We equip contract shops that print heavy steel and nickel-alloy parts, such as pump and turbine housings.
We need a large industrial 3D printer for them that melts metal powder by laser, layer by layer (SLM).

1. Volume: 40 machines a year.
2. Parts up to 380 x 380 mm and 400 mm high, in layers of 25 to 75 µm.
3. It carries 700 kg of part and powder, and holds them if the power fails.
4. It melts at least 30 cm³ of steel an hour in 50 µm layers, and lays each new layer within 15 s.
5. Oxygen stays below 0.1% during a build. The part's base can be kept at 175 °C.
6. A full-height part on its base leaves through the front, upright.
7. The bed lies no more than 1,250 mm above the operator's feet. Anything people stand on carries 2.5 kN. Guard rails are 990 to 1,143 mm high and hold 890 N; stairs are pitched at 30 to 50° and are at least 559 mm wide (OSHA 1910).
8. Closed up, the whole installation fits in 3.5 m width, 2.8 m depth and 3.0 m height, and weighs at most 3.5 t without powder.
9. Site connections: 400 V three-phase, 32 A; argon, nitrogen, and cooling water out and back (20 l/min at 3 bar), each on G1/2. Powder comes from the site's sieving station under inert gas, by a pipe of 60 mm outside diameter.
10. A forklift moves the machine; its forks are 150 x 60 mm, with centres 900 mm apart.
11. A container of surplus powder weighs at most 30 kg when due for a change, and stays closed to air.
12. Fume filters can be made safe before their housing is opened.
13. Laser class 1 outside the machine. Nobody can open it while the laser can fire.

# The design

**What 700 kg and 400 mm ask of the lift**

I take a 420 mm square plate, 450 mm of travel and 800 kg of payload, so that the brief's limits are not the machine's own. With 200 kg allowed for moving parts and 1 kN for seal friction, the lift pushes 1,000 x 9.81 + 1,000 = 10.8 kN.

A ball screw of 40 x 5 mm then needs 10.8 kN x 5 mm / (2π x 0.9) = 9.5 N m. A 2.39 N m servo on a 10:1 gearbox gives 23.9 N m. A ball screw runs back under load, so the motor has a 3.2 N m brake, worth 32 N m at the screw.

The screw stands under the middle of the bed and rises into a hollow ram. Beside the bore of a 380 mm bed it would be about 260 mm off the axis, and 6.9 kN x 0.26 m = 1.8 kN m would tilt the piston. In line, the two rails and four blocks mainly steer.

**Why the operator climbs**

Piston, sleeve, ram and drive reach 1,495 mm below the bed. Even with 400 mm of travel, a 140 mm piston, twice the travel and a 280 mm carriage make 1,220 mm, and the 220 mm base brings the bed to 1,440 mm. That is over 1,250 mm for someone on the shop floor.

I therefore set the bed at 1,750 mm and add a platform with its surface at 650 mm, which leaves 1,100 mm. Three rises of about 215 mm lead up from the right. The chamber door is hinged on the left, so it opens away from the stairs.

**Powder from above, in counted doses**

The usual alternative is a second piston that lifts fresh powder beside the bed. It has to hold the whole build from the start: 0.38 x 0.38 x 0.4 m is 58 litres, or 260 kg of steel powder at 4.5 kg/l. That is a second lift almost as large as the first, and it lengthens the chamber by about 430 mm.

Instead, a hopper of about 41 litres stands over the recoater's parking place, where the chamber is only 200 mm high. It is a buffer that the sieving station tops up. A fluted roller fills a trough on the recoater.

Under the trough, a shaft with a blind pocket of 431 x 6 x 2 mm tips out 5 cm³ at each swing. A 75 µm layer over the 424 mm bore takes 13.5 cm³, or three swings. Where melting has shrunk the layer below, five may be needed: 5 x 1.5 s, plus 560 mm at 400 mm/s, is about 9 s. The shaft can tip to either side of the blade, so both strokes spread.

The silicone blade is 460 mm long and overlaps the bore by 18 mm at each end. Surplus falls through a floor slot at either end of the bed.

**Two beams over one bed**

At 1 m/s, with tracks 0.12 mm apart and 50 µm layers, one 500 W laser melts 6 mm³/s, or 22 cm³/h. That misses 30; two give 43. Their scanners stand 210 mm apart, so each reaches 235 mm to the far corner of its half; one central scanner would have to reach 297 mm. Both sit on a water-cooled aluminium plate above the chamber roof.

**A hot plate on a cold piston**

A 2 kW heater lies under the build plate. Below it, 15.5 mm of PEEK passes 0.25 x 0.418² x 150 / 0.0155 = 420 W at 175 °C, which a water-cooled plate carries off before it reaches the rubber gas seal. Heater plate and insulator have radial slots at their screws, so they can grow without leaving the centre.

**Gas, fume and dust**

A blower draws gas across the bed through a cyclone, a coarse filter and a fine filter. Valves on both sides isolate the filter box, and a coupling lets the fume be passivated before the cover comes off.

Each powder can has its own valve. A probe calls for a change at 4 litres: 4 x 4.5 kg + 7 kg = 25 kg.

**Materials and processes at 40 a year**

This volume doesn't repay press tools or moulds. The frame is welded from sawn S235 tube, mostly 80 x 80 x 4 mm. The skin is 2 mm DC01, mostly laser-cut and folded, and the wall panels are screwed through their flanges.

The chamber is 304 plate, 20 mm thick with a 30 mm floor. It is welded and stress relieved first, then milled, so that welding can't pull the blade's track out of flat; the track keeps 2 mm of stock for this. The lift's column and carriage are grey iron cast from foam patterns, which need no permanent tooling and allow ribs. The main bodies of recoater and optics are milled from 6061.

Lasers, mirror drives, lenses, rails, screw, bearings, drives, valves, filters and most controls are bought, and the made parts follow their mounting faces.

**Order of assembly**

Weld, coat and level the frame. Build lift, sleeve and piston, and bolt them under the chamber. Grind the shims under the recoater's beams until its carriage runs true to the floor, then fit recoater and doser. Lower this unit onto four pads in the frame. Gas loop, hopper and cans follow, then optics and chamber door, then electrics, skin and platform. On site the platform is anchored first, while its rear feet are within reach; the forklift then sets the machine down behind it.

**Check against the brief**

1. Volume: the processes suit 40 a year; not costed.
2. Part size: met, 450 mm high and 380 mm square. Clamping and levelling screws further in would leave room for a square part of only about 336 mm. Outside the 380 mm square the plate's rim is only 20 mm wide, too narrow for M10 heads in 18 mm holes. The clamping screws are therefore M8, 198 mm from the centre lines, and their 15 mm holes begin at 190.5 mm; those of the levelling screws begin at 191 mm. Whether they hold the hot plate flat from there has to be worked out. Layers: to be tested.
3. Load: met, 800 kg, with the brake at three times the need.
4. Melting rate, 43 cm³/h by estimate, and layer time, about 9 s: to be tested.
5. Oxygen and 175 °C: to be tested.
6. Way out: met. Plate and a 400 mm part stand 440 mm high; the doorway clears 515 mm above the floor. Heavy parts need lifting gear that reaches over the platform.
7. Bed height: met, 1,100 mm. Deck: met; 2.5 kN on one foot midway between joists would give 328 MPa in a 3 mm plate, and 304 yields at about 210. Deck plates and treads are therefore 5 mm thick, which gives 328 x (3/5)² = 118 MPa. Rail height: met, 1,078 mm on the deck and at least 1,055 mm over the stair nosings. Rail load: met against tipping, as the platform is anchored to the floor. 890 N at 1,708 mm above the floor makes 1.52 kN m; about 440 kg x 9.81 x 0.38 m = 1.64 kN m from the platform's own weight behind the front feet would leave too little in hand. Three M12 rods, screwed into anchors in the concrete, hold down the plates of the rear feet under the deck. At twice the load they pull (2 x 1.52 - 1.64) / 0.86 m = 1.6 kN between them. Rods, nuts, washers and anchors come with the platform. 890 N x 1,081 mm on the stair post's 35 mm spigot, the worst one, gives 135 MPa; the spigot's weld into the deck tube is to be tested. Stairs: met, 38° and 934 mm clear.
8. Size: met, 3.13 x 2.51 x 2.72 m. Mass: met, 3.10 t by estimate.
9. Connections: met. Gas and water have four G1/2 unions, and the fill valve takes the 60 mm powder pipe. The two heaviest single-phase circuits and the blower draw 20.8 of the 32 A if they share a phase. Water flow through the small hoses: to be tested.
10. Forks: met, pockets 172 x 72 mm inside, 900 mm apart.
11. Cans: met, 25 kg at the signal, and closed to air by the can's own valve, which is shut before the can is uncoupled. If the signal were ignored, a can would fill to about 45 kg. The control therefore stops the recoater at the signal until the can is changed; that pauses the build, or ends it for the cyclone's can. It stops the lift too, which spills loose powder into the slots as it raises a finished part.
12. Filters: provided for; the passivating procedure is to be tested.
13. Laser safety: to be tested. The chamber has no viewing window, a camera watches the bed, and a spring-shot bolt holds the door with 1 kN.

I accept some weak spots. The cyclone's can is changed only between builds, as the cyclone has no valve of its own. The recoater comes out only after its cross shaft and pulley brackets. The rear plate screws lie 760 mm behind the cabinet's front, a long reach. With about 400 different pieces, the machine is slow to build.

The machine can't be released before the hold of the plate's screws in point 2 is worked out. The model that follows shows the holes for the floor rods of point 7, but not the rods and anchors themselves.

design.py (build123d, millimetres) builds the pieces and their assembly, and ends with product, the parts list, where each made piece names the folder of its shop programs. Part 1 of 9:

FILE: design.py
"""Dual-laser metal powder bed printer, 420 x 420 x 450, with its operator platform."""

import math
from dataclasses import dataclass, replace
from functools import cache

from build123d import *


X, Y, Z = Vector(1, 0, 0), Vector(0, 1, 0), Vector(0, 0, 1)
BOTH = (-1, 1)

# ---------------------------------------------------------------- sizes: cabinet
HALF_W, DEPTH, TOP, CORNER_R = 1300, 1500, 2480, 50
SEAM_L, SEAM_R, SEAM_Z = -720, 570, 1995
SHEET, GAP = 2, 4
LIP, FLANGE, INSET, SCREW_IN = 20, 57, 60, 45  # folds and frame behind the skin
CORNER_END = CORNER_R + SHEET
SIDE_HALF = DEPTH / 2 - CORNER_END - GAP
WAIST_Z = (1530, 1580)
SILL_Z = 678
FASCIA_HALF, FASCIA_TOP = 1197, 2357
RECESS_W, RECESS_H, RECESS_D, DOOR_Z = 990, 590, 70, 2005
HOOD_HALF, HOOD_Y, HOOD_TOP, HOOD_R, HOOD_FOOT = 615, (60, 860), 2660, 28, 30
SIDE_VENT, SIDE_VENT_Z, VENT_ROW, VENT_PAIR, VENT_GROUP = (100, 10), 2370, 25, 130, 387
LOUVRE = (SIDE_VENT[0], 16, 8)  # length, width, height of the hood over each vent of the side panels
HOOD_VENT, HOOD_VENT_Y, HOOD_VENT_Z, HOOD_VENT_PITCH = (90, 8), 218, 2627, 140
GRILLE_Y, GRILLE_Z, GRILLE_PITCH, GRILLE_HOLE = 726, 2580, 13, 9
SERVICE_U, SERVICE_Z, SERVICE_D = (380, 610), (1448, 1768), 55
CONSOLE_X, SCREEN_Z, SCREEN, BEZEL = 902, 2152, (304, 228), (375, 291)
BUTTON_Z, BUTTON_PITCH, DEVICE_HOLE = 1930, 64, 22.3  # IEC 60947-5 holes
STOP_AT = (651, 2200)
FLAP_HALF, FLAP_Z, PULL, PULL_Z = 198, (1682, 1848), (96, 30), 1816
TOWER_AT, TOWER_H, VENT_AT = (1104, 100), 238, (-1219, 200)
HINGE_IN, HINGE_FROM_END, HINGE_LEG = 12, 160, 17  # concealed hinges
REAR_SEAM = 1200

# ---------------------------------------------------------------- sizes: frame
TUBE, TUBE_WALL, PLUG_T, BASE_Z = 80, 4, 8, 140
RAIL_D, RAIL_H, RAIL_WALL = 30, 50, 3
SILL_RAIL_L, SIDE_RAIL_HALF = SEAM_R - SEAM_L, DEPTH / 2 - INSET - GAP
FRAME_X, FRAME_TOP = HALF_W - INSET, TOP - 2 * SHEET
POST_X = (-FRAME_X + TUBE / 2, SEAM_L, SEAM_R, FRAME_X - TUBE / 2)
POST_Y = (INSET + TUBE / 2, DEPTH - INSET - TUBE / 2)
SHELF_T, GAS_SHELF_T, BLOWER_SHELF_T, TRAY_T = 4, 8, 10, 3
TRAY_Z, GAS_SHELF_Z, TIE_TOP = 700, 1000, 1980
BASE_SHELF_Z, BLOWER_Z = BASE_Z + TUBE + SHELF_T, BASE_Z + TUBE + BLOWER_SHELF_T
FOOT_BLOCK, FOOT_Y = (40, 60, 60), 115
FORK, FORK_X = (180, 80), 450
PAD = (70, 44, 20)
RAIL_SCREW_X = ((-1224, -1000, -780), (-660, -270, 120, 510), (630, 930, 1224))
SIDE_SCREW_U = (-555, -185, 185, 555)

# ---------------------------------------------------------------- sizes: platform
DECK_X, DECK_SPLIT, DECK_GAP, DECK_Y = (-1305, 1210), 15, 2.5, (-1010, -10)
RISE, GOING, TREAD_T = 215, 275, 5
DECK_TUBE, DECK_WALL, DECK_BASE_Z = 75, 3, 100
DECK_PAD, DECK_PAD_T, DECK_FOOT_IN, POST_IN = 120, 15, 47, 56
DECK_BOLT_Y, DECK_LEVELLING, CORNER_HOLE, CORNER_HOLE_R = 300, 25, 36, 2.5
BALUSTER_X = (DECK_X[0] + POST_IN, DECK_SPLIT - POST_IN, DECK_SPLIT + DECK_GAP + POST_IN, DECK_X[1] - POST_IN, DECK_X[1] + 2 * GOING - POST_IN)
CORE, CORE_H, HEAD_H, FLAT, SPIGOT, SPIGOT_H = 40, 952, 75, (50, 8, 1002), 35, 160
ROD_D, ROD_PITCH, HANDRAIL_D, HANDRAIL_H = 10, 200, 40, 1058
KNEE_X, STAIR_ANGLE, STAIR_RAIL_L, RAIL_JOINT = 1213, 40, 772, 8

# ---------------------------------------------------------------- sizes: chamber door
COVER_W, COVER_H, DOOR_T, DOOR_SEAL = 850, 570, 25, 3
POCKET_W, POCKET_H = 95, 310
LEVER_AT = (383, 35)
DOOR_AXIS, DOOR_HINGE_Z, SWITCH_Z = (-440, -25), 180, -215
DOORWAY, GASKET_OUT = (700, 520), 13  # from just under the floor: the plate with a full build, 490 high, slides out
DOOR_GASKET, DOOR_GROOVE_D = (10, 8), 2.5  # soft silicone sponge, squeezed by 31%

# ---------------------------------------------------------------- sizes: process, from the middle of the powder bed
BED_X, BED_Y, BED_Z = (SEAM_L + SEAM_R) / 2, 560, 1750
PLATE, PLATE_T, BORE, DROP, RAISE, OVERRUN = 420, 40, 424, 450, 40, 5
WALL, FLOOR_T, FLOOR_HALF = 20, 30, 500
ROOM_X, ROOM_REAR, ROOM_H, STEP_Y, LOW_H = 430, 560, 530, 280, 200
ROOM_FRONT = RECESS_D + WALL - BED_Y
MOUNT_X, MOUNT_Y = 475, (-442, 480)
TRACK_HALF, FLOOR_STOCK = 260, 2  # the blade's track on the floor is milled flat in the welded chamber, through doorway and hatch
GASKET_T, GASKET_FREE, HATCH_T = 2, 3, 12  # silicone sponge, squeezed and as cut
SLEEVE_T, SLEEVE_REBATE, SLEEVE_END, HEAD_T = 25, 2, -600, 30
HEATER_Z, INSULATOR_Z, COOLER_Z, PISTON_Z = -64.5, -80, -110, -140  # undersides
SEAL_W, SEAL_SQUEEZE, FELT_H = 12, 1.8, 10
GAS_REBATE, GAS_SEAL_HEEL, GAS_SEAL_STRETCH = 8.5, (5, 9.5), 1
GAS_LIP_H, GAS_LIP_T, GAS_LIP_BEND = 7, 2.5, 0.8
RAM_D, RAM_WALL, RAM_FLANGE, RAM_FLANGE_T, RAM_CIRCLE = 140, 10, 200, 15, 172
KNEE_TOP, KNEE_TABLE, KNEE_END, KNEE_BACK = -680, -720, -960, (95, 120)
LIFT_RAIL_Y, LIFT_RAIL_Z, LIFT_RAIL_L, LIFT_BLOCK_Z = 140, -1025, 760, (-735, -900)
COLUMN_X, COLUMN_HALF, COLUMN_WALL, BUFFER_H = (170, 300), 180, 20, 10
LEDGE_Z, LEDGE_ROOT = KNEE_END - BUFFER_H - DROP - OVERRUN, 50
SEAT_Z, LIFT_BELL_L, LIFT_PILOT = (-1260, -1215), 95, (86, 3)
SCREW_D, SCREW_LEAD, SCREW_TOP = 40, 5, -620
PARK_Y, RECOAT_RAIL_X, RECOAT_RAIL_Y, BEAM_W, BEAM_H = 420, 400, (-350, 470), 30, 100
BELT_X, BELT_W, BELT_T, BELT_Z, DRIVE_Y, IDLER_Y = 355, 15, 1.7, 72, 505, -395
PULLEY_TEETH, BELT_PITCH, PULLEY_D = 24, 5, 37.06  # 5M
BRIDGE_T, BRIDGE_HALF, SPREAD_HALF, END_PLATE_T = 15, 55, 235, 15
DOSING_D, DOSING_Z, DOSING_SWING, MOUTH_HALF = 40, 80, 135, 220
DOSE_Y = 260  # the blade waits here for its powder, between overflow and bed
ROLLER_D, DOSER_H, DOSER_HALF, DOSER_CAP_T, BELL_L = 50, 80, 240, 20, 70
ROLLER_BORE, ROLLER_SEAL, CAP_PILOT_L, BELL_PILOT, PILOT_PLAY = 50.2, (18, 30, 7), 3, (32, 2), 0.04
HOPPER_Y, HOPPER_TOP, HOPPER_T, HOPPER_FLANGE_T, FILL_Y, BALANCE_X = (355, 750), 712, 3, 10, 540, -70
OVERFLOW_Y, OVERFLOW, FUNNEL_H = 300, (480, 40), 250
CAN_D, CAN_H, CAN_GAP, LEVEL_ROD_L = 220, 235, 5, 125
PIPE_D, PIPE_WALL, PIPE_R, STUB_L = 60, 2, 120, 50
PIPE_BORE = PIPE_D - 2 * PIPE_WALL
NOZZLE_X, NOZZLE_HALF, NOZZLE_H, PLENUM_HALF = 270, 232, 40, 243
EXHAUST, SUPPLY = (80, 110), (140, 520)  # plenums: depth, height
GAS_X, EXHAUST_Z, CYCLONE_Y, CYCLONE_D, CYCLONE_Z = -880, 56, -64, 200, (-60, 110)
FILTER_Y, FILTER_HALF, FILTER_H, FILTER_SEATS, CROSSOVER_Z = 500, 157, 620, (40, 400), 400
RETURN_X, RETURN_Y, RETURN_Z, BLOWER_OUT, BLOWER_H = (-590, 540), 620, 400, 335, 440
SCANNER_X, WINDOW_D, WINDOW_T, WINDOW_FLOAT, APERTURE, WINDOW_O_RING = 105, 150, 8, 0.3, 134, 140
SLEEVE_RING, FUNNEL_RING, DOSER_RING, COOLER_RINGS = (463, 463, 20), (494, 56, 18), (456, 48, 15), ((306, 306, 43), (246, 246, 15))
PILLAR_H, BENCH_T, BEAM_Z, MIRROR_GAP, GALVO_SEAT, MIRROR_SWING = 68, 30, 55, 45, 60, 12
PANEL_X, PANEL_Y, PANEL_HALF, PANEL_T = (POST_X[2] + POST_X[3]) / 2, 1120, 270, 3
DIN_Z, DUCT_Z, DRIVES_Z = (1866, 1625, 1022, 750), (1755, 1495, 1160, 885, 615), 1338
BOARD_SIZE, BOARD_T, STANDOFF_H = (160, 100), 1.6, 18  # Eurocard
CABLE_TRAY, CABLE_TRAY_X, CABLE_TRAY_Y, TRAY_LANE = (120, 30), (-950, 1050), 670, 35
TRAY_TIES = {1: (1000, -900), 0: (460, -480), -1: (720, 240, -480)}  # along the lanes of power, signals and water
BULKHEAD_TIES = {"fibres": [(450, 1300), (450, 990)], "water": [(520, 860)], "flow switch": [(690, 950)], "supply": [(800, 1330)]}
TIE_SLOT, TIE_BRIDGE, GROMMET_HOLE, SUPPLY_HOLE_AT = (8, 3), 8, 50, (1030, 1400)
RACK_Y, RACK_HOLES, LASER_H = 1345, 465, 133  # 19 inch, 3 U
CHAINS = {"dosing": (15, 15, 30, 6.8, 3), "piston": (40, 30, 50, 18.5, 5)}  # clamps at the ends of a chain or loop: width, height, length, bundle, screw

# ---------------------------------------------------------------- sizes: standard parts
PITCH = {3: 0.5, 4: 0.7, 5: 0.8, 6: 1, 8: 1.25, 10: 1.5, 12: 1.75, 16: 2, 20: 2.5}
CLEARANCE = {3: 3.4, 4: 4.5, 5: 5.5, 6: 6.6, 8: 9, 10: 11, 12: 13.5}
HOLE_STEP, HOLE_STEP_L = {5: 7, 6: 9}, 30  # a long screw's hole is wider at its mouth
G_QUARTER, G_HALF = (13.16, 1.337), (20.96, 1.814)  # ISO 228: diameter, pitch
CORD, GROOVE_W, GROOVE_D = 3, 4.2, 2.4  # O-rings
PROBE_L, MOUNT_H, READER_H, PUSH_IN, BELLOWS_FOLDS = 18, 6, 17, 16, 4
CAP, BUTTON = "ISO4762", "ISO7380"
HEADS = {  # diameter, height, key
    CAP: {3: (5.5, 3, 2.5), 4: (7, 4, 3), 5: (8.5, 5, 4), 6: (10, 6, 5), 8: (13, 8, 6), 10: (16, 10, 8), 12: (18, 12, 10)},
    BUTTON: {4: (7.6, 2.2, 2.5), 5: (9.5, 2.75, 3), 6: (10.5, 3.3, 4), 8: (14, 4.4, 5)},
}
NUTS = {6: (10, 5.2), 12: (18, 10.8), 20: (30, 18), 22: (27, 5), 32: (41, 6)}  # across flats, height
BEARINGS = {6002: (15, 32, 9), 7206: (30, 62, 16)}
JOURNAL, HOUSING = {6002: 15.01, 7206: 30.01}, {6002: 31.99}  # press fits: the middles of m5 and M7
PIN_SEAT = {6: 5.98, 8: 7.98, 10: 9.98}  # reamed under size, so that m6 pins stay in
PIN_HEAD_D, PIN_HEAD_L, PIN_SHANK_D, PIN_SHANK_L, PIN_LAND = 8, 10, 6, 9, 1.6  # DIN 6321 locating pins
SHOULDER_L, WAVE_WASHER, WAVE_GAP = 30, (10.5, 20, 0.5), 0.7  # ISO 7379 screw; DIN 137 washer, squeezed from 2 high
DISC_SPRING, DISC_H, DISC_LAND = (16.3, 31.5, 1.75), 2, 0.75  # DIN 2093 A 31.5, squeezed from 2.45 high to 3.3 kN
KEY_W, KEY_L, KEY_SEAT, KEYWAY = 4, 16, 2.5, 1.8  # DIN 6885 A for a shaft of 12: its depths in shaft and hub
RAILS = {20: (20, 17.5, 60, 6, 9.5, 8.5), 30: (28, 26, 80, 9, 14, 12)}  # width, height, pitch, hole, counterbore and its depth
BLOCKS = {20: (44, 30, 4.6, 92, 32, 50), 30: (60, 45, 6, 98, 40, 40)}  # width, top, clearance, length, holes across and along

# ---------------------------------------------------------------- materials
STEEL, STRUCTURAL, SHEET_STEEL, GALVANISED = "mild steel S235", "structural steel S355", "steel DC01", "galvanised steel DX51D"
STAINLESS, PLATE_STEEL, C45, HARD = "stainless steel 304", "stainless steel 316L", "steel C45", "bearing steel 100Cr6"
IRON, ALUMINIUM, PEEK = "cast iron GJL-300", "aluminium 6061-T6", "PEEK"
FELT, FOAM, FKM, SILICONE = "felt", "foam", "rubber FKM", "silicone"

# ---------------------------------------------------------------- datums
# Panels are drawn on their wall: x along it, y inward from its face, z from the floor.
FRONT = Location()
RIGHT = Pos(HALF_W, DEPTH / 2, 0) * Rot(0, 0, 90)
REAR = Pos(0, DEPTH, 0) * Rot(0, 0, 180)
LEFT = Pos(-HALF_W, DEPTH / 2, 0) * Rot(0, 0, -90)
ROOF = Pos(0, 0, TOP)
BED = Pos(BED_X, BED_Y, BED_Z)
DOOR = Pos(BED_X, RECESS_D, DOOR_Z)
HALF_TURN = Rot(0, 0, 180)


# ================================================================ features
CUT, BELOW = Mode.SUBTRACT, (Align.CENTER, Align.CENTER, Align.MAX)
SKETCH_PLANES = {"x": (Plane.YZ, X), "y": (Plane.XZ, Y), "z": (Plane.XY, Z)}


def about(middle, size):
    return middle - size / 2, middle + size / 2


def corners(u, v, at=(0, 0)):
    return [(at[0] + i * u, at[1] + j * v) for i in BOTH for j in BOTH]


def polar(radius, angle):
    return radius * math.cos(math.radians(angle)), radius * math.sin(math.radians(angle))


def bolt_circle(d, count, start=45):
    return [polar(d / 2, start + k * 360 / count) for k in range(count)]


def facing(point, up, along=None):
    """The place at point whose z runs along up."""
    return Plane(origin=point, x_dir=along or (Y if abs(up.X) > 0.5 else X), z_dir=up).location


def across(axis, span):
    """The sketch plane where span starts; its two coordinates are the other axes in the order x, y, z."""
    plane, way = SKETCH_PLANES[axis]
    return Plane(origin=way * min(span), x_dir=plane.x_dir, z_dir=plane.z_dir)


def push(sketch, axis, span, mode):
    extrude(sketch.sketch, amount=max(span) - min(span), dir=SKETCH_PLANES[axis][1], mode=mode)


def rounded(outline):
    """Sketches an outline of (u, v) or (u, v, corner radius)."""
    with BuildSketch() as sketch:
        Polygon(*[p[:2] for p in outline], align=None)
        for radius in sorted({p[2] for p in outline if len(p) > 2}):
            spots = [p[:2] for p in outline if p[2:] == (radius,)]
            fillet([v for v in sketch.vertices() if any(math.dist((v.X, v.Y), s) < 1e-4 for s in spots)], radius)
    return sketch.sketch


def prism(axis, span, outline, mode=Mode.ADD):
    with BuildSketch(across(axis, span)) as sketch:
        add(rounded(outline))
    push(sketch, axis, span, mode)


def pad(axis, span, size, at=((0, 0),), r=0, mode=Mode.ADD):
    """Extrudes rectangles, with round corners if r is given."""
    with BuildSketch(across(axis, span)) as sketch:
        with Locations(*at):
            if r:
                RectangleRounded(*size, r)
            else:
                Rectangle(*size)
    push(sketch, axis, span, mode)


def window(axis, span, size, at=((0, 0),), r=0):
    pad(axis, span, size, at, r, CUT)


def boss(axis, span, d, at=((0, 0),), mode=Mode.ADD):
    with BuildSketch(across(axis, span)) as sketch:
        with Locations(*at):
            Circle(d / 2)
    push(sketch, axis, span, mode)


def bore(axis, span, d, at=((0, 0),)):
    boss(axis, span, d, at, CUT)


def slots(axis, span, size, at):
    with BuildSketch(across(axis, span)) as sketch:
        with Locations(*at):
            SlotOverall(*size)
    push(sketch, axis, span, CUT)


def hexagon(span, flats, mode=Mode.ADD):
    with BuildSketch(across("z", span)) as sketch:
        RegularPolygon(flats / 2, 6, major_radius=False)
    push(sketch, "z", span, mode)


def block(x, y, z, mode=Mode.ADD):
    with Locations((min(x), min(y), min(z))):
        Box(max(x) - min(x), max(y) - min(y), max(z) - min(z), align=Align.MIN, mode=mode)


def turned(profile, mode=Mode.ADD):
    """Revolves a profile of (diameter, z) about z."""
    with BuildSketch(Plane.XZ) as sketch:
        Polygon(*[(d / 2, z) for d, z in profile], align=None)
    revolve(sketch.sketch, Axis.Z, mode=mode)


def sheet_section(path, t=SHEET):
    """Sheet along a path, its thickness to the left. A corner has an inside radius of t, or its third number."""
    ways = [(Vector(*b[:2]) - Vector(*a[:2])).normalized() for a, b in zip(path, path[1:])]
    near, far = [], []
    for point, before, after in zip(path, [ways[0], *ways], [*ways, ways[-1]]):
        other = Vector(*point[:2]) + Z.cross(before + after) * (t / (1 + before.dot(after)))
        turn, r = before.cross(after).Z, point[2] if len(point) > 2 else t
        radii = ((), ()) if abs(turn) < 1e-6 else ((r + t,), (r,)) if turn > 0 else ((r,), (r + t,))
        near.append((*point[:2], *radii[0]))
        far.append((other.X, other.Y, *radii[1]))
    return near + far[::-1]


def folded(axis, span, path, t=SHEET):
    prism(axis, span, sheet_section(path, t))


def top_flange(x, z, depth):
    folded("x", x, [(depth, z), (0, z), (0, z - 3 * SHEET)])


def bottom_flange(x, z, depth):
    folded("x", x, [(0, z + 3 * SHEET), (0, z), (depth, z)])


def pan(x, z, bottom=LIP, top=LIP, sides=LIP):
    """A panel with its face on y = 0 and four edges folded inward."""
    flat_x, flat_z = [(a + 2 * SHEET, b - 2 * SHEET) for a, b in (x, z)]
    folded("z", flat_z, [(x[0], sides), (x[0], 0), (x[1], 0), (x[1], sides)])
    bottom_flange(flat_x, z[0], bottom)
    top_flange(flat_x, z[1], top)


def corner_pan(side, seam, z):
    """A panel from a seam round the cabinet's corner, with relieved flanges on its flat."""
    edge, end = seam + side * GAP / 2, side * HALF_W
    folded("z", z, [(edge, LIP), (edge, 0), (end, 0, CORNER_R - SHEET), (end, CORNER_END)][::side])
    relief = sorted((edge + side * 2 * SHEET, end - side * CORNER_R))
    for level, way in zip(z, (1, -1)):
        block(relief, (0, SHEET), (level, level + way * 2.5 * SHEET), CUT)
    bottom_flange((relief[0] + SHEET, relief[1] - SHEET), z[0], FLANGE)
    top_flange((relief[0] + SHEET, relief[1] - SHEET), z[1], FLANGE)


def box_tube(length, w, h, wall, mitres=()):
    """Hollow section along x, about its middle. A mitred end (-1, 1) is long on the -y side."""
    pad("x", about(0, length), (w, h), r=2 * wall)
    window("x", about(0, length), (w - 2 * wall, h - 2 * wall), r=wall)
    for end in mitres:
        prism("z", about(0, h), [(end * length / 2, -w / 2), (end * length / 2, w / 2), (end * (length / 2 - w), w / 2)], CUT)


def pipe(span, d=PIPE_D, wall=PIPE_WALL, axis="z"):
    boss(axis, span, d)
    bore(axis, span, d - 2 * wall)


def socket(mouth, d=12, length=14):
    """The barrel of a round socket; z of its place points out of the mouth."""
    with Locations(mouth):
        Cylinder(d / 2, length, align=BELOW)


def bent(points, radius, d, wall=0):
    """Rod or tube bent through points."""
    with BuildLine() as path:
        FilletPolyline(*points, radius=radius)
    with BuildSketch(Plane(origin=points[0], z_dir=Vector(points[1]) - Vector(points[0]))) as section:
        Circle(d / 2)
        if wall:
            Circle(d / 2 - wall, mode=CUT)
    sweep(section.sketch, path.wire())


def groove(z, way, ring, at=((0, 0),)):
    """Cuts into the face at z for an O-ring laid round a rectangle (length, width, corner radius)."""
    length, width, r = ring
    with BuildSketch(Plane.XY.offset(z)) as track:
        with Locations(*at):
            RectangleRounded(length + 2 * GROOVE_W, width + 2 * GROOVE_W, r + GROOVE_W)
            RectangleRounded(length, width, r, mode=CUT)
    extrude(track.sketch, amount=way * GROOVE_D, mode=CUT)


@dataclass
class Screws:
    """Like screws: each place lies under a head, z toward the head; grip is what it clamps, sunk its counterbore."""

    standard: str
    d: int
    length: int
    grip: float
    places: list
    sunk: float = 0

    def only(self, *numbers):
        return replace(self, places=[self.places[k] for k in numbers])


@dataclass
class Dowels:
    """Like dowels, m6 in H7: each place lies in the joint, half way along its pin; spare is the room beyond its end."""

    d: int
    length: int
    places: list
    spare: float = 2


class Locators:
    """Pairs of pins, one round and one diamond: each place lies in the joint, z toward the head."""

    def __init__(self, places):
        self.shanks, self.heads = Dowels(PIN_SHANK_D, 2 * PIN_SHANK_L, places), Dowels(PIN_HEAD_D, 2 * PIN_HEAD_L, places, spare=0.5)
        self.rounds = places[::2]
        self.diamonds = [facing(other.position, other.z_axis.direction, other.position - one.position) for one, other in zip(self.rounds, places[1::2])]


def spots(datums, up, points):
    return [datum * facing(point, up) for datum in datums for point in points]


def screw_holes(screws, copies, d, span):
    """Holes along each screw that passes the piece in hand, wherever its copies stand."""
    room, holes = Compound(solids()).bounding_box(optimal=False), {}
    for place in (copy.inverse() * screw for copy in copies for screw in screws.places):
        hole = place * Pos(0, 0, sum(span) / 2)
        ends = [(place * Pos(0, 0, z)).position for z in span]
        if all(max(a, b) > lo + 0.01 and min(a, b) < hi - 0.01 for a, b, lo, hi in zip(*ends, room.min, room.max)):
            holes[tuple(round(c, 2) for c in hole.position)] = hole
    with Locations(*holes.values()):
        Cylinder(d / 2, span[1] - span[0], mode=CUT)


def drilled(screws, *copies):
    screw_holes(screws, copies, CLEARANCE[screws.d], (-screws.grip, 0))


def counterbored(screws, *copies):
    drilled(screws, *copies)
    screw_holes(screws, copies, HEADS[screws.standard][screws.d][0] + 2, (0, screws.sunk))


def tapped(screws, *copies):
    screw_holes(screws, copies, screws.d, (-screws.length - math.ceil(3.5 * PITCH[screws.d]), -screws.grip))


def reamed(dowels, *copies):
    screw_holes(dowels, copies, dowels.d, about(0, dowels.length + 2 * dowels.spare))


def round_groove(z, way, inside, at=((0, 0),)):
    """Cuts into the face at z for an O-ring of this inside diameter."""
    with BuildSketch(Plane.XY.offset(z)) as track:
        with Locations(*at):
            Circle(inside / 2 + GROOVE_W)
            Circle(inside / 2, mode=CUT)
    extrude(track.sketch, amount=way * GROOVE_D, mode=CUT)


# ================================================================ standard parts
VENT_FILTER_H, VENT_OUTLET = 80, facing((-40, 0, 18), -X)
SOCKETS = {  # mouths on bought units, each from the unit's own origin
    "Lift motor": facing((-140, 56, -95), X),
    "Gearmotor": facing((0, 44, -170), -Z),
    "Dosing actuator": facing((-37, 0, 36), -X),
    "Blower": facing((-115, -62, 160), -Y),
    "Galvanometer": Rot(0, 0, 45) * facing((-28, 0, 80), -X),
    "Vibrator": facing((38, 18, 34), X),
    "Purge valve": facing((24, 42, 62), X),
    "Vent valve": facing((0, 26, 58), Y),
    "Return manifold": facing((-56, 0, 66), -X),
    "Door switch": facing((16, 0, -26), -Z),
    "Guard switch": facing((22, 0, 12), X),
    "Scale reader": facing((0, 26, READER_H / 2), Y),
    "fibre": facing((150, -540, LASER_H / 2), -Y),
    **{port: facing((x, -525, 40), -Y) for port, x in (("flow", 40), ("return", 80))},
    **{port: facing((x, -512, LASER_H / 2), -Y) for port, x in (("mains", -80), ("control", -160))},
}


def make_screw(screws):
    head_d, head_h, key = HEADS[screws.standard][screws.d]
    crown = [(head_d, head_h)] if screws.standard == CAP else [(head_d, 0.2 * head_h), (0.8 * head_d, 0.7 * head_h), (0.55 * head_d, head_h)]
    with BuildPart() as screw:
        turned([(0, -screws.length), (screws.d, -screws.length), (screws.d, 0), (head_d, 0), *crown, (0, head_h)])
        hexagon((0.45 * head_h, head_h), key, CUT)
    return screw.part


def make_nut(d):
    flats, height = NUTS[d]
    with BuildPart() as nut:
        hexagon((0, height), flats)
        bore("z", (0, height), d)
    return nut.part


def make_flange_nut():
    with BuildPart() as nut:  # DIN 6923 M6
        turned([(0, 0), (14.2, 0), (14.2, 1.1), (9, 2), (0, 2)])
        hexagon((0, 6), NUTS[6][0])
        bore("z", (0, 6), 6)
    return nut.part


def make_pin(d, length):
    with BuildPart() as pin:
        boss("z", (0, length), d)
        chamfer(pin.edges().filter_by(GeomType.CIRCLE), d / 10)
    return pin.part


def make_locating_pin(diamond=False):
    shank, head, top = PIN_SHANK_D + 0.015, PIN_HEAD_D - 0.01, PIN_HEAD_L  # n6 and g6
    with BuildPart() as pin:  # DIN 6321 B; form C bears on two lands only, across the line to the round pin
        turned([(0, -PIN_SHANK_L), (shank - 1, -PIN_SHANK_L), (shank, 1 - PIN_SHANK_L), (shank, 0), (head, 0), (head, top - 1.6), (head - 1, top), (0, top)])
        for s in BOTH if diamond else ():
            prism("z", (0, top), [(s * PIN_LAND / 2, -head / 2), (s * (shank + 1) / 2, 0), (s * PIN_LAND / 2, head / 2), (s * head, head / 2), (s * head, -head / 2)], CUT)
    return pin.part


def make_ring(inside, outside, height):
    """A washer or spacer."""
    with BuildPart() as ring:
        pipe((0, height), outside, (outside - inside) / 2)
    return ring.part


def make_lip_seal(shaft, outside, width):
    with BuildPart() as seal:  # ISO 6194: open toward the powder, on z = 0; its lip is smaller than the shaft
        turned([(outside, 0), (outside, width), (shaft + 1, width), (shaft + 1, 4), (shaft - 0.3, 2), (shaft + 1, 1), (shaft + 4, 1),
                (shaft + 4, width - 2), (outside - 3, width - 2), (outside - 3, 0)])
    return seal.part


def make_bearing_ring(number, outer):
    inside, outside, width = BEARINGS[number]
    race = round(inside + 0.32 * (outside - inside), 1)
    return make_ring(race + 0.1, outside, width) if outer else make_ring(inside, race, width)


def make_disc_spring():
    inside, outside, t = DISC_SPRING
    with BuildPart() as spring:  # as squeezed
        turned([(inside, DISC_H - t), (outside - 2 * DISC_LAND, 0), (outside, 0), (outside, t), (inside + 2 * DISC_LAND, DISC_H), (inside, DISC_H)])
    return spring.part


def make_parallel_key():
    with BuildPart() as key:
        with BuildSketch():
            SlotOverall(KEY_L, KEY_W)
        extrude(amount=KEY_W)
    return key.part


def make_shoulder_screw():
    with BuildPart() as screw:  # ISO 7379, 10 x 30, M8; the shoulder stands on z = 0
        turned([(0, -13), (8, -13), (8, 0), (9.96, 0), (9.96, SHOULDER_L), (16, SHOULDER_L), (16, 37), (0, 37)])
        hexagon((33, 37), 5, CUT)
    return screw.part


def make_o_ring(inside):
    with BuildPart() as ring:
        Torus((inside + CORD) / 2, CORD / 2)
    return ring.part


def make_laid_o_ring(length, width, r):
    with BuildSketch() as track:
        RectangleRounded(length + CORD, width + CORD, r + CORD / 2)
    path = track.wire()
    with BuildPart() as ring:
        with BuildSketch(Plane(origin=path @ 0, z_dir=path % 0)):
            Circle(CORD / 2)
        sweep(path=path)
    return ring.part


def make_probe(thread_d, d, length):
    """A sensor, lamp or camera that screws into a wall; it ends in an M12 socket."""
    with BuildPart() as probe:
        turned([(0, -PROBE_L), (thread_d, -PROBE_L), (thread_d, 8), (d, 8), (d, length), (12, length), (12, length + 12), (0, length + 12)])
        hexagon((0, 8), round(thread_d) + 6)
    return probe.part


def make_level_sensor():
    with BuildPart() as probe:  # it switches when powder reaches the rod's tip
        add(make_probe(22, 20, 50))
        boss("z", (-LEVEL_ROD_L, 0), 10)
    return probe.part


def make_relief_valve():
    with BuildPart() as valve:  # a sprung plate under the cap lifts, and the gas leaves by the holes round it
        turned([(0, -PROBE_L), (30, -PROBE_L), (30, 10), (46, 14), (46, 46), (40, 50), (0, 50)])
        hexagon((0, 8), 36)
        bore("z", (-PROBE_L, 18), 22)
        for axis in "xy":
            bore(axis, about(0, 46), 12, [(0, 28)])
    return valve.part


def make_feed_through():
    with BuildPart() as socket:  # an M17 socket on each side of a chamber wall
        turned([(0, -WALL - 12), (17, -WALL - 12), (17, -PROBE_L), (20, -PROBE_L), (20, 8), (17, 8), (17, 20), (0, 20)])
        hexagon((0, 8), 27)
    return socket.part


def make_vent_filter():
    with BuildPart() as capsule:  # H13 paper, not drawn: no fume leaves with the purge gas
        turned([(12, -12), (22, -12), (22, 10), (70, 16), (70, VENT_FILTER_H - 6), (34, VENT_FILTER_H), (22, VENT_FILTER_H), (22, VENT_FILTER_H - 14),
                (66, VENT_FILTER_H - 14), (66, 18), (12, 18)])
        hexagon((0, 8), 27)
        bore("z", (0, 8), 12)
    return capsule.part


def make_vent_valve():
    reach, _, height = VENT_OUTLET.position
    with BuildPart() as valve:  # open while the chamber is purged, shut for the build and without current
        boss("z", (-10, 0), 22)
        pad("z", (0, 36), (36, 36), r=3)
        pad("z", (36, 80), (32, 32), r=6)  # coil
        socket(SOCKETS["Vent valve"])
        socket(VENT_OUTLET, 20, 24)
        bore("z", (-10, height + 6), 10)
        bore("x", (reach, 0), 8, [(0, height)])
        bore("x", (reach, reach + PUSH_IN), 12, [(0, height)])
    return valve.part


def make_quick_coupling():
    with BuildPart() as coupling:  # shut until a hose is plugged in
        turned([(8, -12), (22, -12), (22, 14), (26, 14), (26, 40), (12, 40), (12, 22), (0, 22), (0, 18), (8, 18)])
        hexagon((0, 8), 27)
        bore("z", (0, 8), 8)
    return coupling.part


def make_grommet():
    half = [(38, 4), (GROMMET_HOLE + 6, 4), (GROMMET_HOLE + 6, SHEET / 2), (GROMMET_HOLE, SHEET / 2)]
    with BuildPart() as grommet:  # its membrane, which closes round each cable, is not drawn
        turned(half + [(d, -z) for d, z in half[::-1]])
    return grommet.part


def tie_slots(axis, span, points, upright=False):
    """A slot on either side of each point, for a cable tie."""
    step = (TIE_BRIDGE + TIE_SLOT[1]) / 2
    at = [(u + s * step, v) if upright else (u, v + s * step) for u, v in points for s in BOTH]
    window(axis, span, TIE_SLOT[::-1] if upright else TIE_SLOT, at, r=1)


def make_lead_gland():
    with BuildPart() as gland:  # M16 x 1.5
        turned([(9.6, -8), (16, -8), (16, 0), (15.2, 0), (15.2, 5.5), (21, 5.5), (21, 20), (15.2, 25), (9.6, 25)])
        hexagon((0, 3.5), 19)
        bore("z", (0, 3.5), 9.6)
    return gland.part


def make_set_screw(d, length):
    with BuildPart() as screw:
        turned([(0, -length), (0.7 * d, -length), (d, 0.15 * d - length), (d, 0), (0, 0)])
        hexagon((-0.4 * d, 0), d / 2, CUT)
    return screw.part


def chain_screws(chain, length, ends):
    width, height, long, _, d = CHAINS[chain]
    return Screws(CAP, d, length, height / 3, spots(ends, Z, [(-width / 2 - 1.5 * d, s * long / 4, height / 3) for s in BOTH]))


def make_chain_end(chain):
    width, height, length, bundle, d = CHAINS[chain]
    with BuildPart() as end:  # its strain relief grips the bundle, which runs along y
        block(about(0, width), about(0, length), (0, height))
        block((-width / 2 - 3 * d, 0), about(0, length), (0, height / 3))
        bore("y", about(0, length), bundle, [(0, height / 2)])
        drilled(chain_screws(chain, 0, [Location()]), Location())
    return end.part


def make_hose_fitting(port, hose):
    with BuildPart() as fitting:
        turned([(0, -9), (port[0], -9), (port[0], 0), (hose + 6, 0), (hose + 6, 18), (hose + 3, 18), (hose + 3, 21), (0, 21)])
        hexagon((0, 8), round(port[0]) + 4)
        bore("z", (-9, 21), min(hose - 3, 8))
        bore("z", (21 - PUSH_IN, 21), hose)
    return fitting.part


def make_tie_mount():
    with BuildPart() as mount:  # the bundle runs along x
        pad("z", (0, 2), (28, 28), r=2)
        pad("z", (2, MOUNT_H), (12, 10))
        block((-3, 3), (-5, 5), (2, MOUNT_H - 1.6), CUT)
    return mount.part


def make_weld_stud(flange=7.5):
    with BuildPart() as stud:  # ISO 13918 PT, M6 x 12
        turned([(0, 0), (flange, 0), (flange, 0.8), (6, 0.8), (6, 12), (0, 12)])
    return stud.part


def make_clinch_nut():
    with BuildPart() as nut:
        turned([(6, -0.9), (8.7, -0.9), (8.7, 0), (11, 0), (11, 4), (6, 4)])
    return nut.part


def rail_section(size, play=0):
    half, height = RAILS[size][0] / 2 + play, RAILS[size][1] + play
    waist, full = 0.65 * RAILS[size][0] / 2 + play, RAILS[size][1]
    side = [(half, 0), (half, 0.25 * full), (waist, 0.42 * full), (waist, 0.58 * full), (half, 0.75 * full), (half, height)]
    return side + [(-y, z) for y, z in side[::-1]]


def rail_holes(size, length):
    count = int((length - 40) // RAILS[size][2]) + 1
    return [((k - (count - 1) / 2) * RAILS[size][2], 0) for k in range(count)]


def make_profile_rail(size, length):
    _, height, _, hole, counterbore, sunk = RAILS[size]
    with BuildPart() as rail:
        prism("x", about(0, length), rail_section(size))
        bore("z", (0, height), hole, rail_holes(size, length))
        bore("z", (height - sunk, height), counterbore, rail_holes(size, length))
    return rail.part


def make_rail_block(size, screws):
    width, top, clearance, length, holes_across, holes_along = BLOCKS[size]
    with BuildPart() as carriage:
        block(about(0, length - 24), about(0, width), (clearance, top))
        block(about(0, length), about(0, width - 2), (clearance, top - 1))  # end caps with wipers
        boss("x", (length / 2, length / 2 + 10), 5, [(0, top - 4)])  # grease nipple
        prism("x", about(0, length), rail_section(size, 0.04), CUT)
        bore("z", (top - (screws.length - screws.grip) - 1, top), screws.d, corners(holes_along / 2, holes_across / 2))
    return carriage.part


def clamp_slit(span, d, bore_d):
    """Slits a hub, and sinks the screw that draws it shut."""
    at, shank = [((d + bore_d) / 4, sum(span) / 2)], round(d / 10)
    window("z", span, (d / 2, 1.5), [(d / 4, 0)])
    bore("y", (shank, d / 2), HEADS[CAP][shank][0] + 1, at)
    boss("y", (-shank, shank), shank, at)
    boss("y", (shank, 2 * shank), HEADS[CAP][shank][0], at)


def make_shaft_coupling(d, length, bores):
    hub = round(0.3 * length)
    pitch = (length - 2 * hub) / BELLOWS_FOLDS
    with BuildPart() as coupling:  # two clamp hubs and the bellows between them
        pipe((hub, length - hub), d - 12, 1)
        for k in range(BELLOWS_FOLDS):
            pipe(about(hub + (k + 0.5) * pitch, pitch / 2), d - 2, 6)
        for span, bore_d in zip(((0, hub), (length - hub, length)), bores):
            pipe(span, d, (d - bore_d) / 2)
            clamp_slit(span, d, bore_d)
    return coupling.part


# ================================================================ frame
CROSS_L = POST_Y[1] - POST_Y[0] - TUBE
BEARER_TOP = BED_Z - FLOOR_T - PAD[2]
SEAM_RAIL_TOP = SEAM_Z - GAP / 2 - SHEET
SILL_RAIL_TOP = SILL_Z - SHEET


def crosswise(x, top, height=TUBE):
    return Pos(x, DEPTH / 2, top - height / 2) * Rot(0, 0, 90)


def tube_ends(half, *tubes):
    """Both mouths of each tube, z into it."""
    return [tube * facing((s * half, 0, 0), -s * X) for tube in tubes for s in BOTH]


BASE_BEAMS = [Pos(0, y, BASE_Z + TUBE / 2) for y in POST_Y]
BEAM_PLUGS = tube_ends(FRAME_X, *BASE_BEAMS)
POSTS = [Pos(x, y, (BASE_Z + TUBE + FRAME_TOP) / 2) * Rot(0, 90, 0) for x in POST_X for y in POST_Y]
CROSS_MEMBERS = [
    *[crosswise(x, BASE_Z + TUBE) for x in POST_X],
    crosswise(POST_X[3], TRAY_Z - TRAY_T),
    *[crosswise(x, GAS_SHELF_Z - GAS_SHELF_T) for x in POST_X[:2]],
    crosswise(SEAM_R, BEARER_TOP),
    *[crosswise(x, TIE_TOP) for x in POST_X[2:]],
]
TRAY_MEMBERS = [crosswise(x, TRAY_Z - TRAY_T) for x in (SEAM_L, SEAM_R)]
ROOF_MEMBERS = [crosswise(x, TOP - SHEET) for x in (SEAM_L, SEAM_R)]
CYCLONE_MEMBER = crosswise(SEAM_L, BEARER_TOP)
CHAMBER_BEARERS = [Pos(BED_X, y, BEARER_TOP - TUBE / 2) for y in (POST_Y[0], BED_Y + MOUNT_Y[1])]
CHAMBER_PADS = [Pos(BED_X + s * MOUNT_X, BED_Y + y, BEARER_TOP) for s in BOTH for y in MOUNT_Y]
PANEL_TIES = [Pos(PANEL_X, PANEL_Y - TUBE / 2, top - TUBE / 2) for top in (TRAY_Z - TRAY_T, TIE_TOP)]
LONG_RAILS = [Pos(0, y, z) * Rot(turn, 0, 0) for y in (SCREW_IN, DEPTH - SCREW_IN) for z, turn in ((BASE_Z + RAIL_H / 2, 180), (FRAME_TOP - RAIL_H / 2, 0))]
REAR_RAIL = Pos(0, DEPTH - SCREW_IN, SEAM_RAIL_TOP - RAIL_H / 2)
WAIST_RAIL = Pos(0, INSET - RAIL_H / 2, sum(WAIST_Z) / 2)
SILL_RAIL = Pos(BED_X, SCREW_IN, SILL_RAIL_TOP - RAIL_H / 2)
SIDE_RAILS = [wall * Pos(0, SCREW_IN, top - RAIL_H / 2) for wall, top in ((LEFT, FRAME_TOP), (RIGHT, FRAME_TOP), (RIGHT, SEAM_RAIL_TOP))]
LEFT_RAIL = LEFT * Pos(0, SCREW_IN, SEAM_RAIL_TOP - RAIL_H / 2)
SKIRT_RAILS = [wall * Pos(0, SCREW_IN, BASE_Z + RAIL_H / 2) for wall in (LEFT, RIGHT)]  # the foot blocks shut their ends
FORK_POCKETS = [crosswise(BED_X + s * FORK_X, BASE_Z, FORK[1]) for s in BOTH]
FEET = [Pos(x + s * (TUBE + FOOT_BLOCK[0]) / 2, y, 0) for x, s, inset in zip(POST_X, (-1, -1, 1, 1), (FOOT_Y, 200, 200, FOOT_Y)) for y in (inset, DEPTH - inset)]
GAS_SHELF = Pos((POST_X[0] + SEAM_L) / 2, DEPTH / 2, GAS_SHELF_Z)
BLOWER = Pos(BED_X + GAS_X, BED_Y + FILTER_Y, BLOWER_Z)
BULKHEAD = Pos(SEAM_R + 26, 0, 0)
RACK = Pos(PANEL_X, RACK_Y, BASE_SHELF_Z)
RACK_BARS = [RACK * Pos(s * (RACK_HOLES / 2), 0, 0) for s in BOTH]


def make_base_beam():
    with BuildPart() as beam:
        box_tube(2 * FRAME_X, TUBE, TUBE, TUBE_WALL)
    return beam.part


def make_beam_plug():
    with BuildPart() as plug:  # shuts a base beam, and carries the corner's foot block
        pad("z", (0, PLUG_T), (TUBE - 2 * TUBE_WALL,) * 2, r=TUBE_WALL + 1)
    return plug.part


def make_frame_post():
    with BuildPart() as post:
        box_tube(FRAME_TOP - BASE_Z - TUBE, TUBE, TUBE, TUBE_WALL)
    return post.part


def make_cross_member():
    with BuildPart() as member:
        box_tube(CROSS_L, TUBE, TUBE, TUBE_WALL)
    return member.part


def make_tray_member():
    with BuildPart() as member:
        box_tube(CROSS_L, TUBE, TUBE, TUBE_WALL)
        tapped(TRAY_SCREWS, *TRAY_MEMBERS)
    return member.part


def make_roof_member():
    with BuildPart() as member:
        box_tube(CROSS_L, TUBE, TUBE, TUBE_WALL)
        tapped(ROOF_SEAM_SCREWS, *ROOF_MEMBERS)
    return member.part


def make_cyclone_member():
    with BuildPart() as member:
        box_tube(CROSS_L, TUBE, TUBE, TUBE_WALL)
        tapped(CYCLONE_SCREWS, CYCLONE_MEMBER)
    return member.part


def make_chamber_bearer():
    with BuildPart() as bearer:
        box_tube(SEAM_R - SEAM_L - TUBE, TUBE, TUBE, TUBE_WALL)
    return bearer.part


def make_chamber_pad():
    with BuildPart() as seat:
        pad("z", (0, PAD[2]), PAD[:2])
        bore("z", (0, PAD[2]), CHAMBER_SCREWS.d)
    return seat.part


def make_panel_tie():
    with BuildPart() as tie:
        box_tube(POST_X[3] - SEAM_R - TUBE, TUBE, TUBE, TUBE_WALL)
        tapped(BACKPLATE_SCREWS, *PANEL_TIES)
    return tie.part


def make_long_rail():
    with BuildPart() as rail:  # tapped on one side; the lower ones lie with that side down
        box_tube(2 * FRAME_X, RAIL_D, RAIL_H, RAIL_WALL)
        bore("z", (0, RAIL_H / 2), PANEL_SCREWS.d, [(x, 0) for bay in RAIL_SCREW_X for x in bay])
    return rail.part


def make_rear_rail():
    with BuildPart() as rail:
        box_tube(2 * FRAME_X, RAIL_D, RAIL_H, RAIL_WALL)
        tapped(PANEL_SCREWS, REAR_RAIL)
        tapped(CATCH_SCREWS, REAR_RAIL)
        tapped(GUARD_SWITCH_SCREWS, REAR_RAIL)
    return rail.part


def make_waist_rail():
    with BuildPart() as rail:
        box_tube(2 * FRAME_X, RAIL_H, RAIL_H, RAIL_WALL)
        tapped(WAIST_SCREWS, WAIST_RAIL)
        tapped(CATCH_SCREWS, WAIST_RAIL)
        tapped(GUARD_SWITCH_SCREWS, WAIST_RAIL)
    return rail.part


def make_sill_rail():
    with BuildPart() as rail:
        box_tube(SILL_RAIL_L, RAIL_D, RAIL_H, RAIL_WALL)
        tapped(PANEL_SCREWS, SILL_RAIL)
    return rail.part


def make_side_rail():
    with BuildPart() as rail:
        box_tube(2 * SIDE_RAIL_HALF, RAIL_D, RAIL_H, RAIL_WALL)
        bore("z", (0, RAIL_H / 2), PANEL_SCREWS.d, [(u, 0) for u in SIDE_SCREW_U])
    return rail.part


def make_left_rail():
    with BuildPart() as rail:
        box_tube(2 * SIDE_RAIL_HALF, RAIL_D, RAIL_H, RAIL_WALL)
        tapped(CATCH_SCREWS, LEFT_RAIL)
    return rail.part


def make_skirt_rail():
    with BuildPart() as rail:
        box_tube(DEPTH - 2 * FOOT_Y - FOOT_BLOCK[1], RAIL_D, RAIL_H, RAIL_WALL)
        bore("z", (-RAIL_H / 2, 0), PANEL_SCREWS.d, [(u, 0) for u in SIDE_SCREW_U])
    return rail.part


def make_fork_pocket():
    with BuildPart() as pocket:
        box_tube(DEPTH - 2 * INSET, *FORK, TUBE_WALL)
    return pocket.part


def make_foot_block():
    with BuildPart() as foot:
        pad("z", (0, FOOT_BLOCK[2]), FOOT_BLOCK[:2])
        bore("z", (0, FOOT_BLOCK[2]), 20)
    return foot.part


def make_machine_foot():
    with BuildPart() as foot:
        turned([(0, 0), (80, 0), (80, 12), (40, 32), (20, 32), (20, BASE_Z + 70), (0, BASE_Z + 70)])
        hexagon((72, 102), 30)
    return foot.part


def make_gas_shelf():
    with BuildPart() as shelf:
        block(about(0, SEAM_L - POST_X[0]), (-400, 550), (-GAS_SHELF_T, 0))
        bore("z", (-GAS_SHELF_T, 0), PIPE_D + 20, [tuple(FILTER.position - GAS_SHELF.position)[:2]])
        tapped(FILTER_FOOT_SCREWS, GAS_SHELF)
    return shelf.part


def make_blower_shelf():
    with BuildPart() as shelf:
        pad("z", (-BLOWER_SHELF_T, 0), (SEAM_L - POST_X[0], 400))
        tapped(BLOWER_SCREWS, BLOWER)
    return shelf.part


def make_laser_shelf():
    with BuildPart() as shelf:
        block(about(0, POST_X[3] - SEAM_R), (-540, 10), (-SHELF_T, 0))
    return shelf.part


def make_cable_tray():
    half, height = CABLE_TRAY[0] / 2, CABLE_TRAY[1]
    with BuildPart() as tray:
        folded("x", CABLE_TRAY_X, [(-half, height), (-half, 0), (half, 0), (half, height)])
        tie_slots("z", (0, SHEET), [(x, lane * TRAY_LANE) for lane, places in TRAY_TIES.items() for x in places])
    return tray.part

def make_floor_pan():
    lip, wall = SEAM_L + TUBE / 2, SEAM_R - TUBE / 2
    with BuildPart() as pan:  # with the bulkhead above it, it keeps spilt powder off the floor and out of the electrics
        folded("y", about(0, CROSS_L), [(lip, BASE_Z + TUBE / 2), (lip, BASE_Z), (wall, BASE_Z), (wall, TRAY_Z - TUBE + 15)])
        window("x", (wall - SHEET, wall), (CABLE_TRAY[0] + 20, 70), [(CABLE_TRAY_Y - DEPTH / 2, BASE_Z + TUBE + 35)], r=5)
    return pan.part


def bay_floor(x):
    with BuildPart() as floor:  # its holes pass the feet's locknuts
        block(x, POST_Y, (-SHEET, 0))
        bore("z", (-SHEET, 0), FOOT_BLOCK[0] - 2, [tuple(foot.position)[:2] for foot in FEET if x[0] < foot.position.X < x[1]])
    return floor.part


def make_gas_bay_floor():
    return bay_floor(POST_X[:2])


def make_electrics_floor():
    return bay_floor(POST_X[2:])


def make_bulkhead():
    x = (0, PANEL_T)
    with BuildPart() as bulkhead:  # it carries the gas and water fittings, behind the right front door
        block(x, about(DEPTH / 2, CROSS_L), (TRAY_Z - TRAY_T, BEARER_TOP - TUBE))
        bore("x", x, GROMMET_HOLE, [SUPPLY_HOLE_AT])
        for line, points in BULKHEAD_TIES.items():
            tie_slots("x", x, points, upright=line != "supply")
        tapped(MEDIA_SCREWS, BULKHEAD)
    return bulkhead.part


PLUG_BRACKET = Pos(SEAM_L + TUBE / 2 + 18, CABLE_TRAY_Y + 20, TRAY_Z - TRAY_T + PANEL_T)
COUPLERS, COUPLER_Z = [PLUG_BRACKET * Pos(0, s * 17.5, 0) for s in BOTH], (-22, 16)  # scale M12, heater M17: neither takes the other's plug


def make_plug_bracket():
    with BuildPart() as bracket:
        pad("z", (-PANEL_T, 0), (70, 70), [(-17, 0)], r=5)
        bore("z", (-PANEL_T, 0), 22.5, [(0, coupler.position.Y - PLUG_BRACKET.position.Y) for coupler in COUPLERS])
    return bracket.part


def make_panel_coupler(d):
    with BuildPart() as coupler:
        boss("z", COUPLER_Z, d)
        boss("z", (-10, 0), 22)
        hexagon((0, 4), 27)
    return coupler.part


def make_rack_bar():
    with BuildPart() as bar:
        block(about(0, 16), (-30, 0), (0, 2 * LASER_H + 10))
        tapped(LASER_SCREWS, *RACK_BARS)
    return bar.part


# ================================================================ skin
SKIN_Z = (BASE_Z - SHEET, TOP - SHEET)
MIDDLE_X = (SEAM_L + GAP / 2, SEAM_R - GAP / 2)
FASCIA_Z, REVEAL_D = (WAIST_Z[1], FASCIA_TOP), RECESS_D - 1
OUTER_SCREW_X = RAIL_SCREW_X[0] + RAIL_SCREW_X[2]
ALL_SCREW_X = OUTER_SCREW_X + RAIL_SCREW_X[1]
BUTTONS_AT = [(CONSOLE_X + (k - 2.5) * BUTTON_PITCH, BUTTON_Z) for k in range(6)]
FLAP_OPENING = (about(CONSOLE_X, 2 * FLAP_HALF + GAP), (FLAP_Z[0] - GAP, FLAP_Z[1] + GAP / 2))
STUD_X, STUD_HOLE = ((-1140, -790), (-640, 490), (640, 1140)), 10
WAIST_SCREW_X = ((-1110, -965, -820), RAIL_SCREW_X[1], (670, 890, 1110))
STUDS_AT = [[(x, z) for x in bay for z in (WAIST_Z[1] + 30, FASCIA_TOP - 17)] for bay in STUD_X]
FASCIA_STUDS = spots([FRONT], Y, [(x, 0, z) for bay in STUDS_AT for x, z in bay])
TOWER = ROOF * Pos(*TOWER_AT)
FANS = [ROOF * facing((BED_X + s * (HOOD_HALF - SHEET), GRILLE_Y, GRILLE_Z - TOP), -s * X) for s in BOTH]
REAR_GRILLE_AT = (-PANEL_X, 2250)
HOOD_ENDS = [ROOF * Pos(BED_X + s * (HOOD_HALF - SHEET / 2), 0, 0) for s in BOTH]
HOOD_NUTS_AT = [(x, HOOD_Y[1] + HOOD_FOOT / 2) for x in RAIL_SCREW_X[1]]
FAN, FAN_HOLES, VENT_L = 140, 124.5, 30

PANEL_SCREWS = Screws(BUTTON, 6, 12, SHEET, [
    *spots([FRONT], -Z, [(x, SCREW_IN, SKIN_Z[0]) for x in ALL_SCREW_X]),
    *spots([RIGHT], -Z, [(u, SCREW_IN, SKIN_Z[0]) for u in SIDE_SCREW_U]),
    *spots([FRONT], -Z, [(x, DEPTH - SCREW_IN, SKIN_Z[0]) for x in ALL_SCREW_X if not SEAM_L < x < REAR_SEAM]),
    *spots([FRONT], Z, [(x, SCREW_IN, SILL_Z) for x in RAIL_SCREW_X[1]]),
    *spots([RIGHT], Z, [(u, SCREW_IN, SEAM_RAIL_TOP + SHEET) for u in SIDE_SCREW_U]),
    *spots([FRONT], Z, [(x, DEPTH - SCREW_IN, SEAM_RAIL_TOP + SHEET) for x in ALL_SCREW_X if SEAM_L < x < REAR_SEAM]),
])
WAIST_SCREWS = Screws(BUTTON, 6, 12, SHEET, [
    *spots([FRONT], -Z, [(x, SCREW_IN, WAIST_Z[0] - SHEET) for bay in WAIST_SCREW_X[::2] for x in bay]),
    *spots([FRONT], Z, [(x, SCREW_IN, WAIST_Z[1] + SHEET) for bay in WAIST_SCREW_X for x in bay]),
])
ROOF_SCREWS = Screws(BUTTON, 6, 12, 2 * SHEET, [
    *spots([ROOF], Z, [(x, SCREW_IN, 0) for x in OUTER_SCREW_X] + [(x, DEPTH - SCREW_IN, 0) for x in ALL_SCREW_X]),
    *spots([LEFT, RIGHT], Z, [(u, SCREW_IN, TOP) for u in SIDE_SCREW_U]),
])
ROOF_SEAM_SCREWS = Screws(BUTTON, 6, 12, SHEET, spots([ROOF], Z, [(x + s * 18, DEPTH / 2 + k * 450, 0) for x in (SEAM_L, SEAM_R) for s in BOTH for k in (-1, 0, 1)]))
HOOD_SCREWS = Screws(BUTTON, 6, 12, 3 * SHEET, spots([ROOF], Z, [(x, SCREW_IN, SHEET) for x in RAIL_SCREW_X[1]] + [(*at, SHEET) for at in HOOD_NUTS_AT]))
FAN_SCREWS = Screws(BUTTON, 4, 10, SHEET, spots(FANS, -Z, [(*at, -SHEET) for at in corners(FAN_HOLES / 2, FAN_HOLES / 2)]))


def grille(middle):
    grid = [(k - 4.5) * GRILLE_PITCH for k in range(10)]
    return [(middle[0] + u, middle[1] + v) for u in grid for v in grid if math.hypot(u, v) < 80]


def console_openings(y, screen):
    window("y", y, screen, [(CONSOLE_X, SCREEN_Z)], r=2)
    bore("y", y, DEVICE_HOLE, [*BUTTONS_AT, STOP_AT])
    block(FLAP_OPENING[0], y, FLAP_OPENING[1], CUT)


def make_upper_left_panel():
    with BuildPart() as panel:
        corner_pan(-1, SEAM_L, (WAIST_Z[1], SKIN_Z[1]))
        bore("y", (0, SHEET), STUD_HOLE, STUDS_AT[0])
        drilled(WAIST_SCREWS, FRONT)
        drilled(ROOF_SCREWS, FRONT)
    return panel.part


def make_upper_middle_panel():
    with BuildPart() as panel:
        pan(MIDDLE_X, (WAIST_Z[1], SKIN_Z[1]), FLANGE, FLANGE)
        window("y", (0, SHEET), (RECESS_W + 10, RECESS_H + 10), [(BED_X, DOOR_Z)], r=2)
        bore("y", (0, SHEET), STUD_HOLE, STUDS_AT[1])
        drilled(WAIST_SCREWS, FRONT)
        drilled(HOOD_SCREWS, FRONT)
    return panel.part
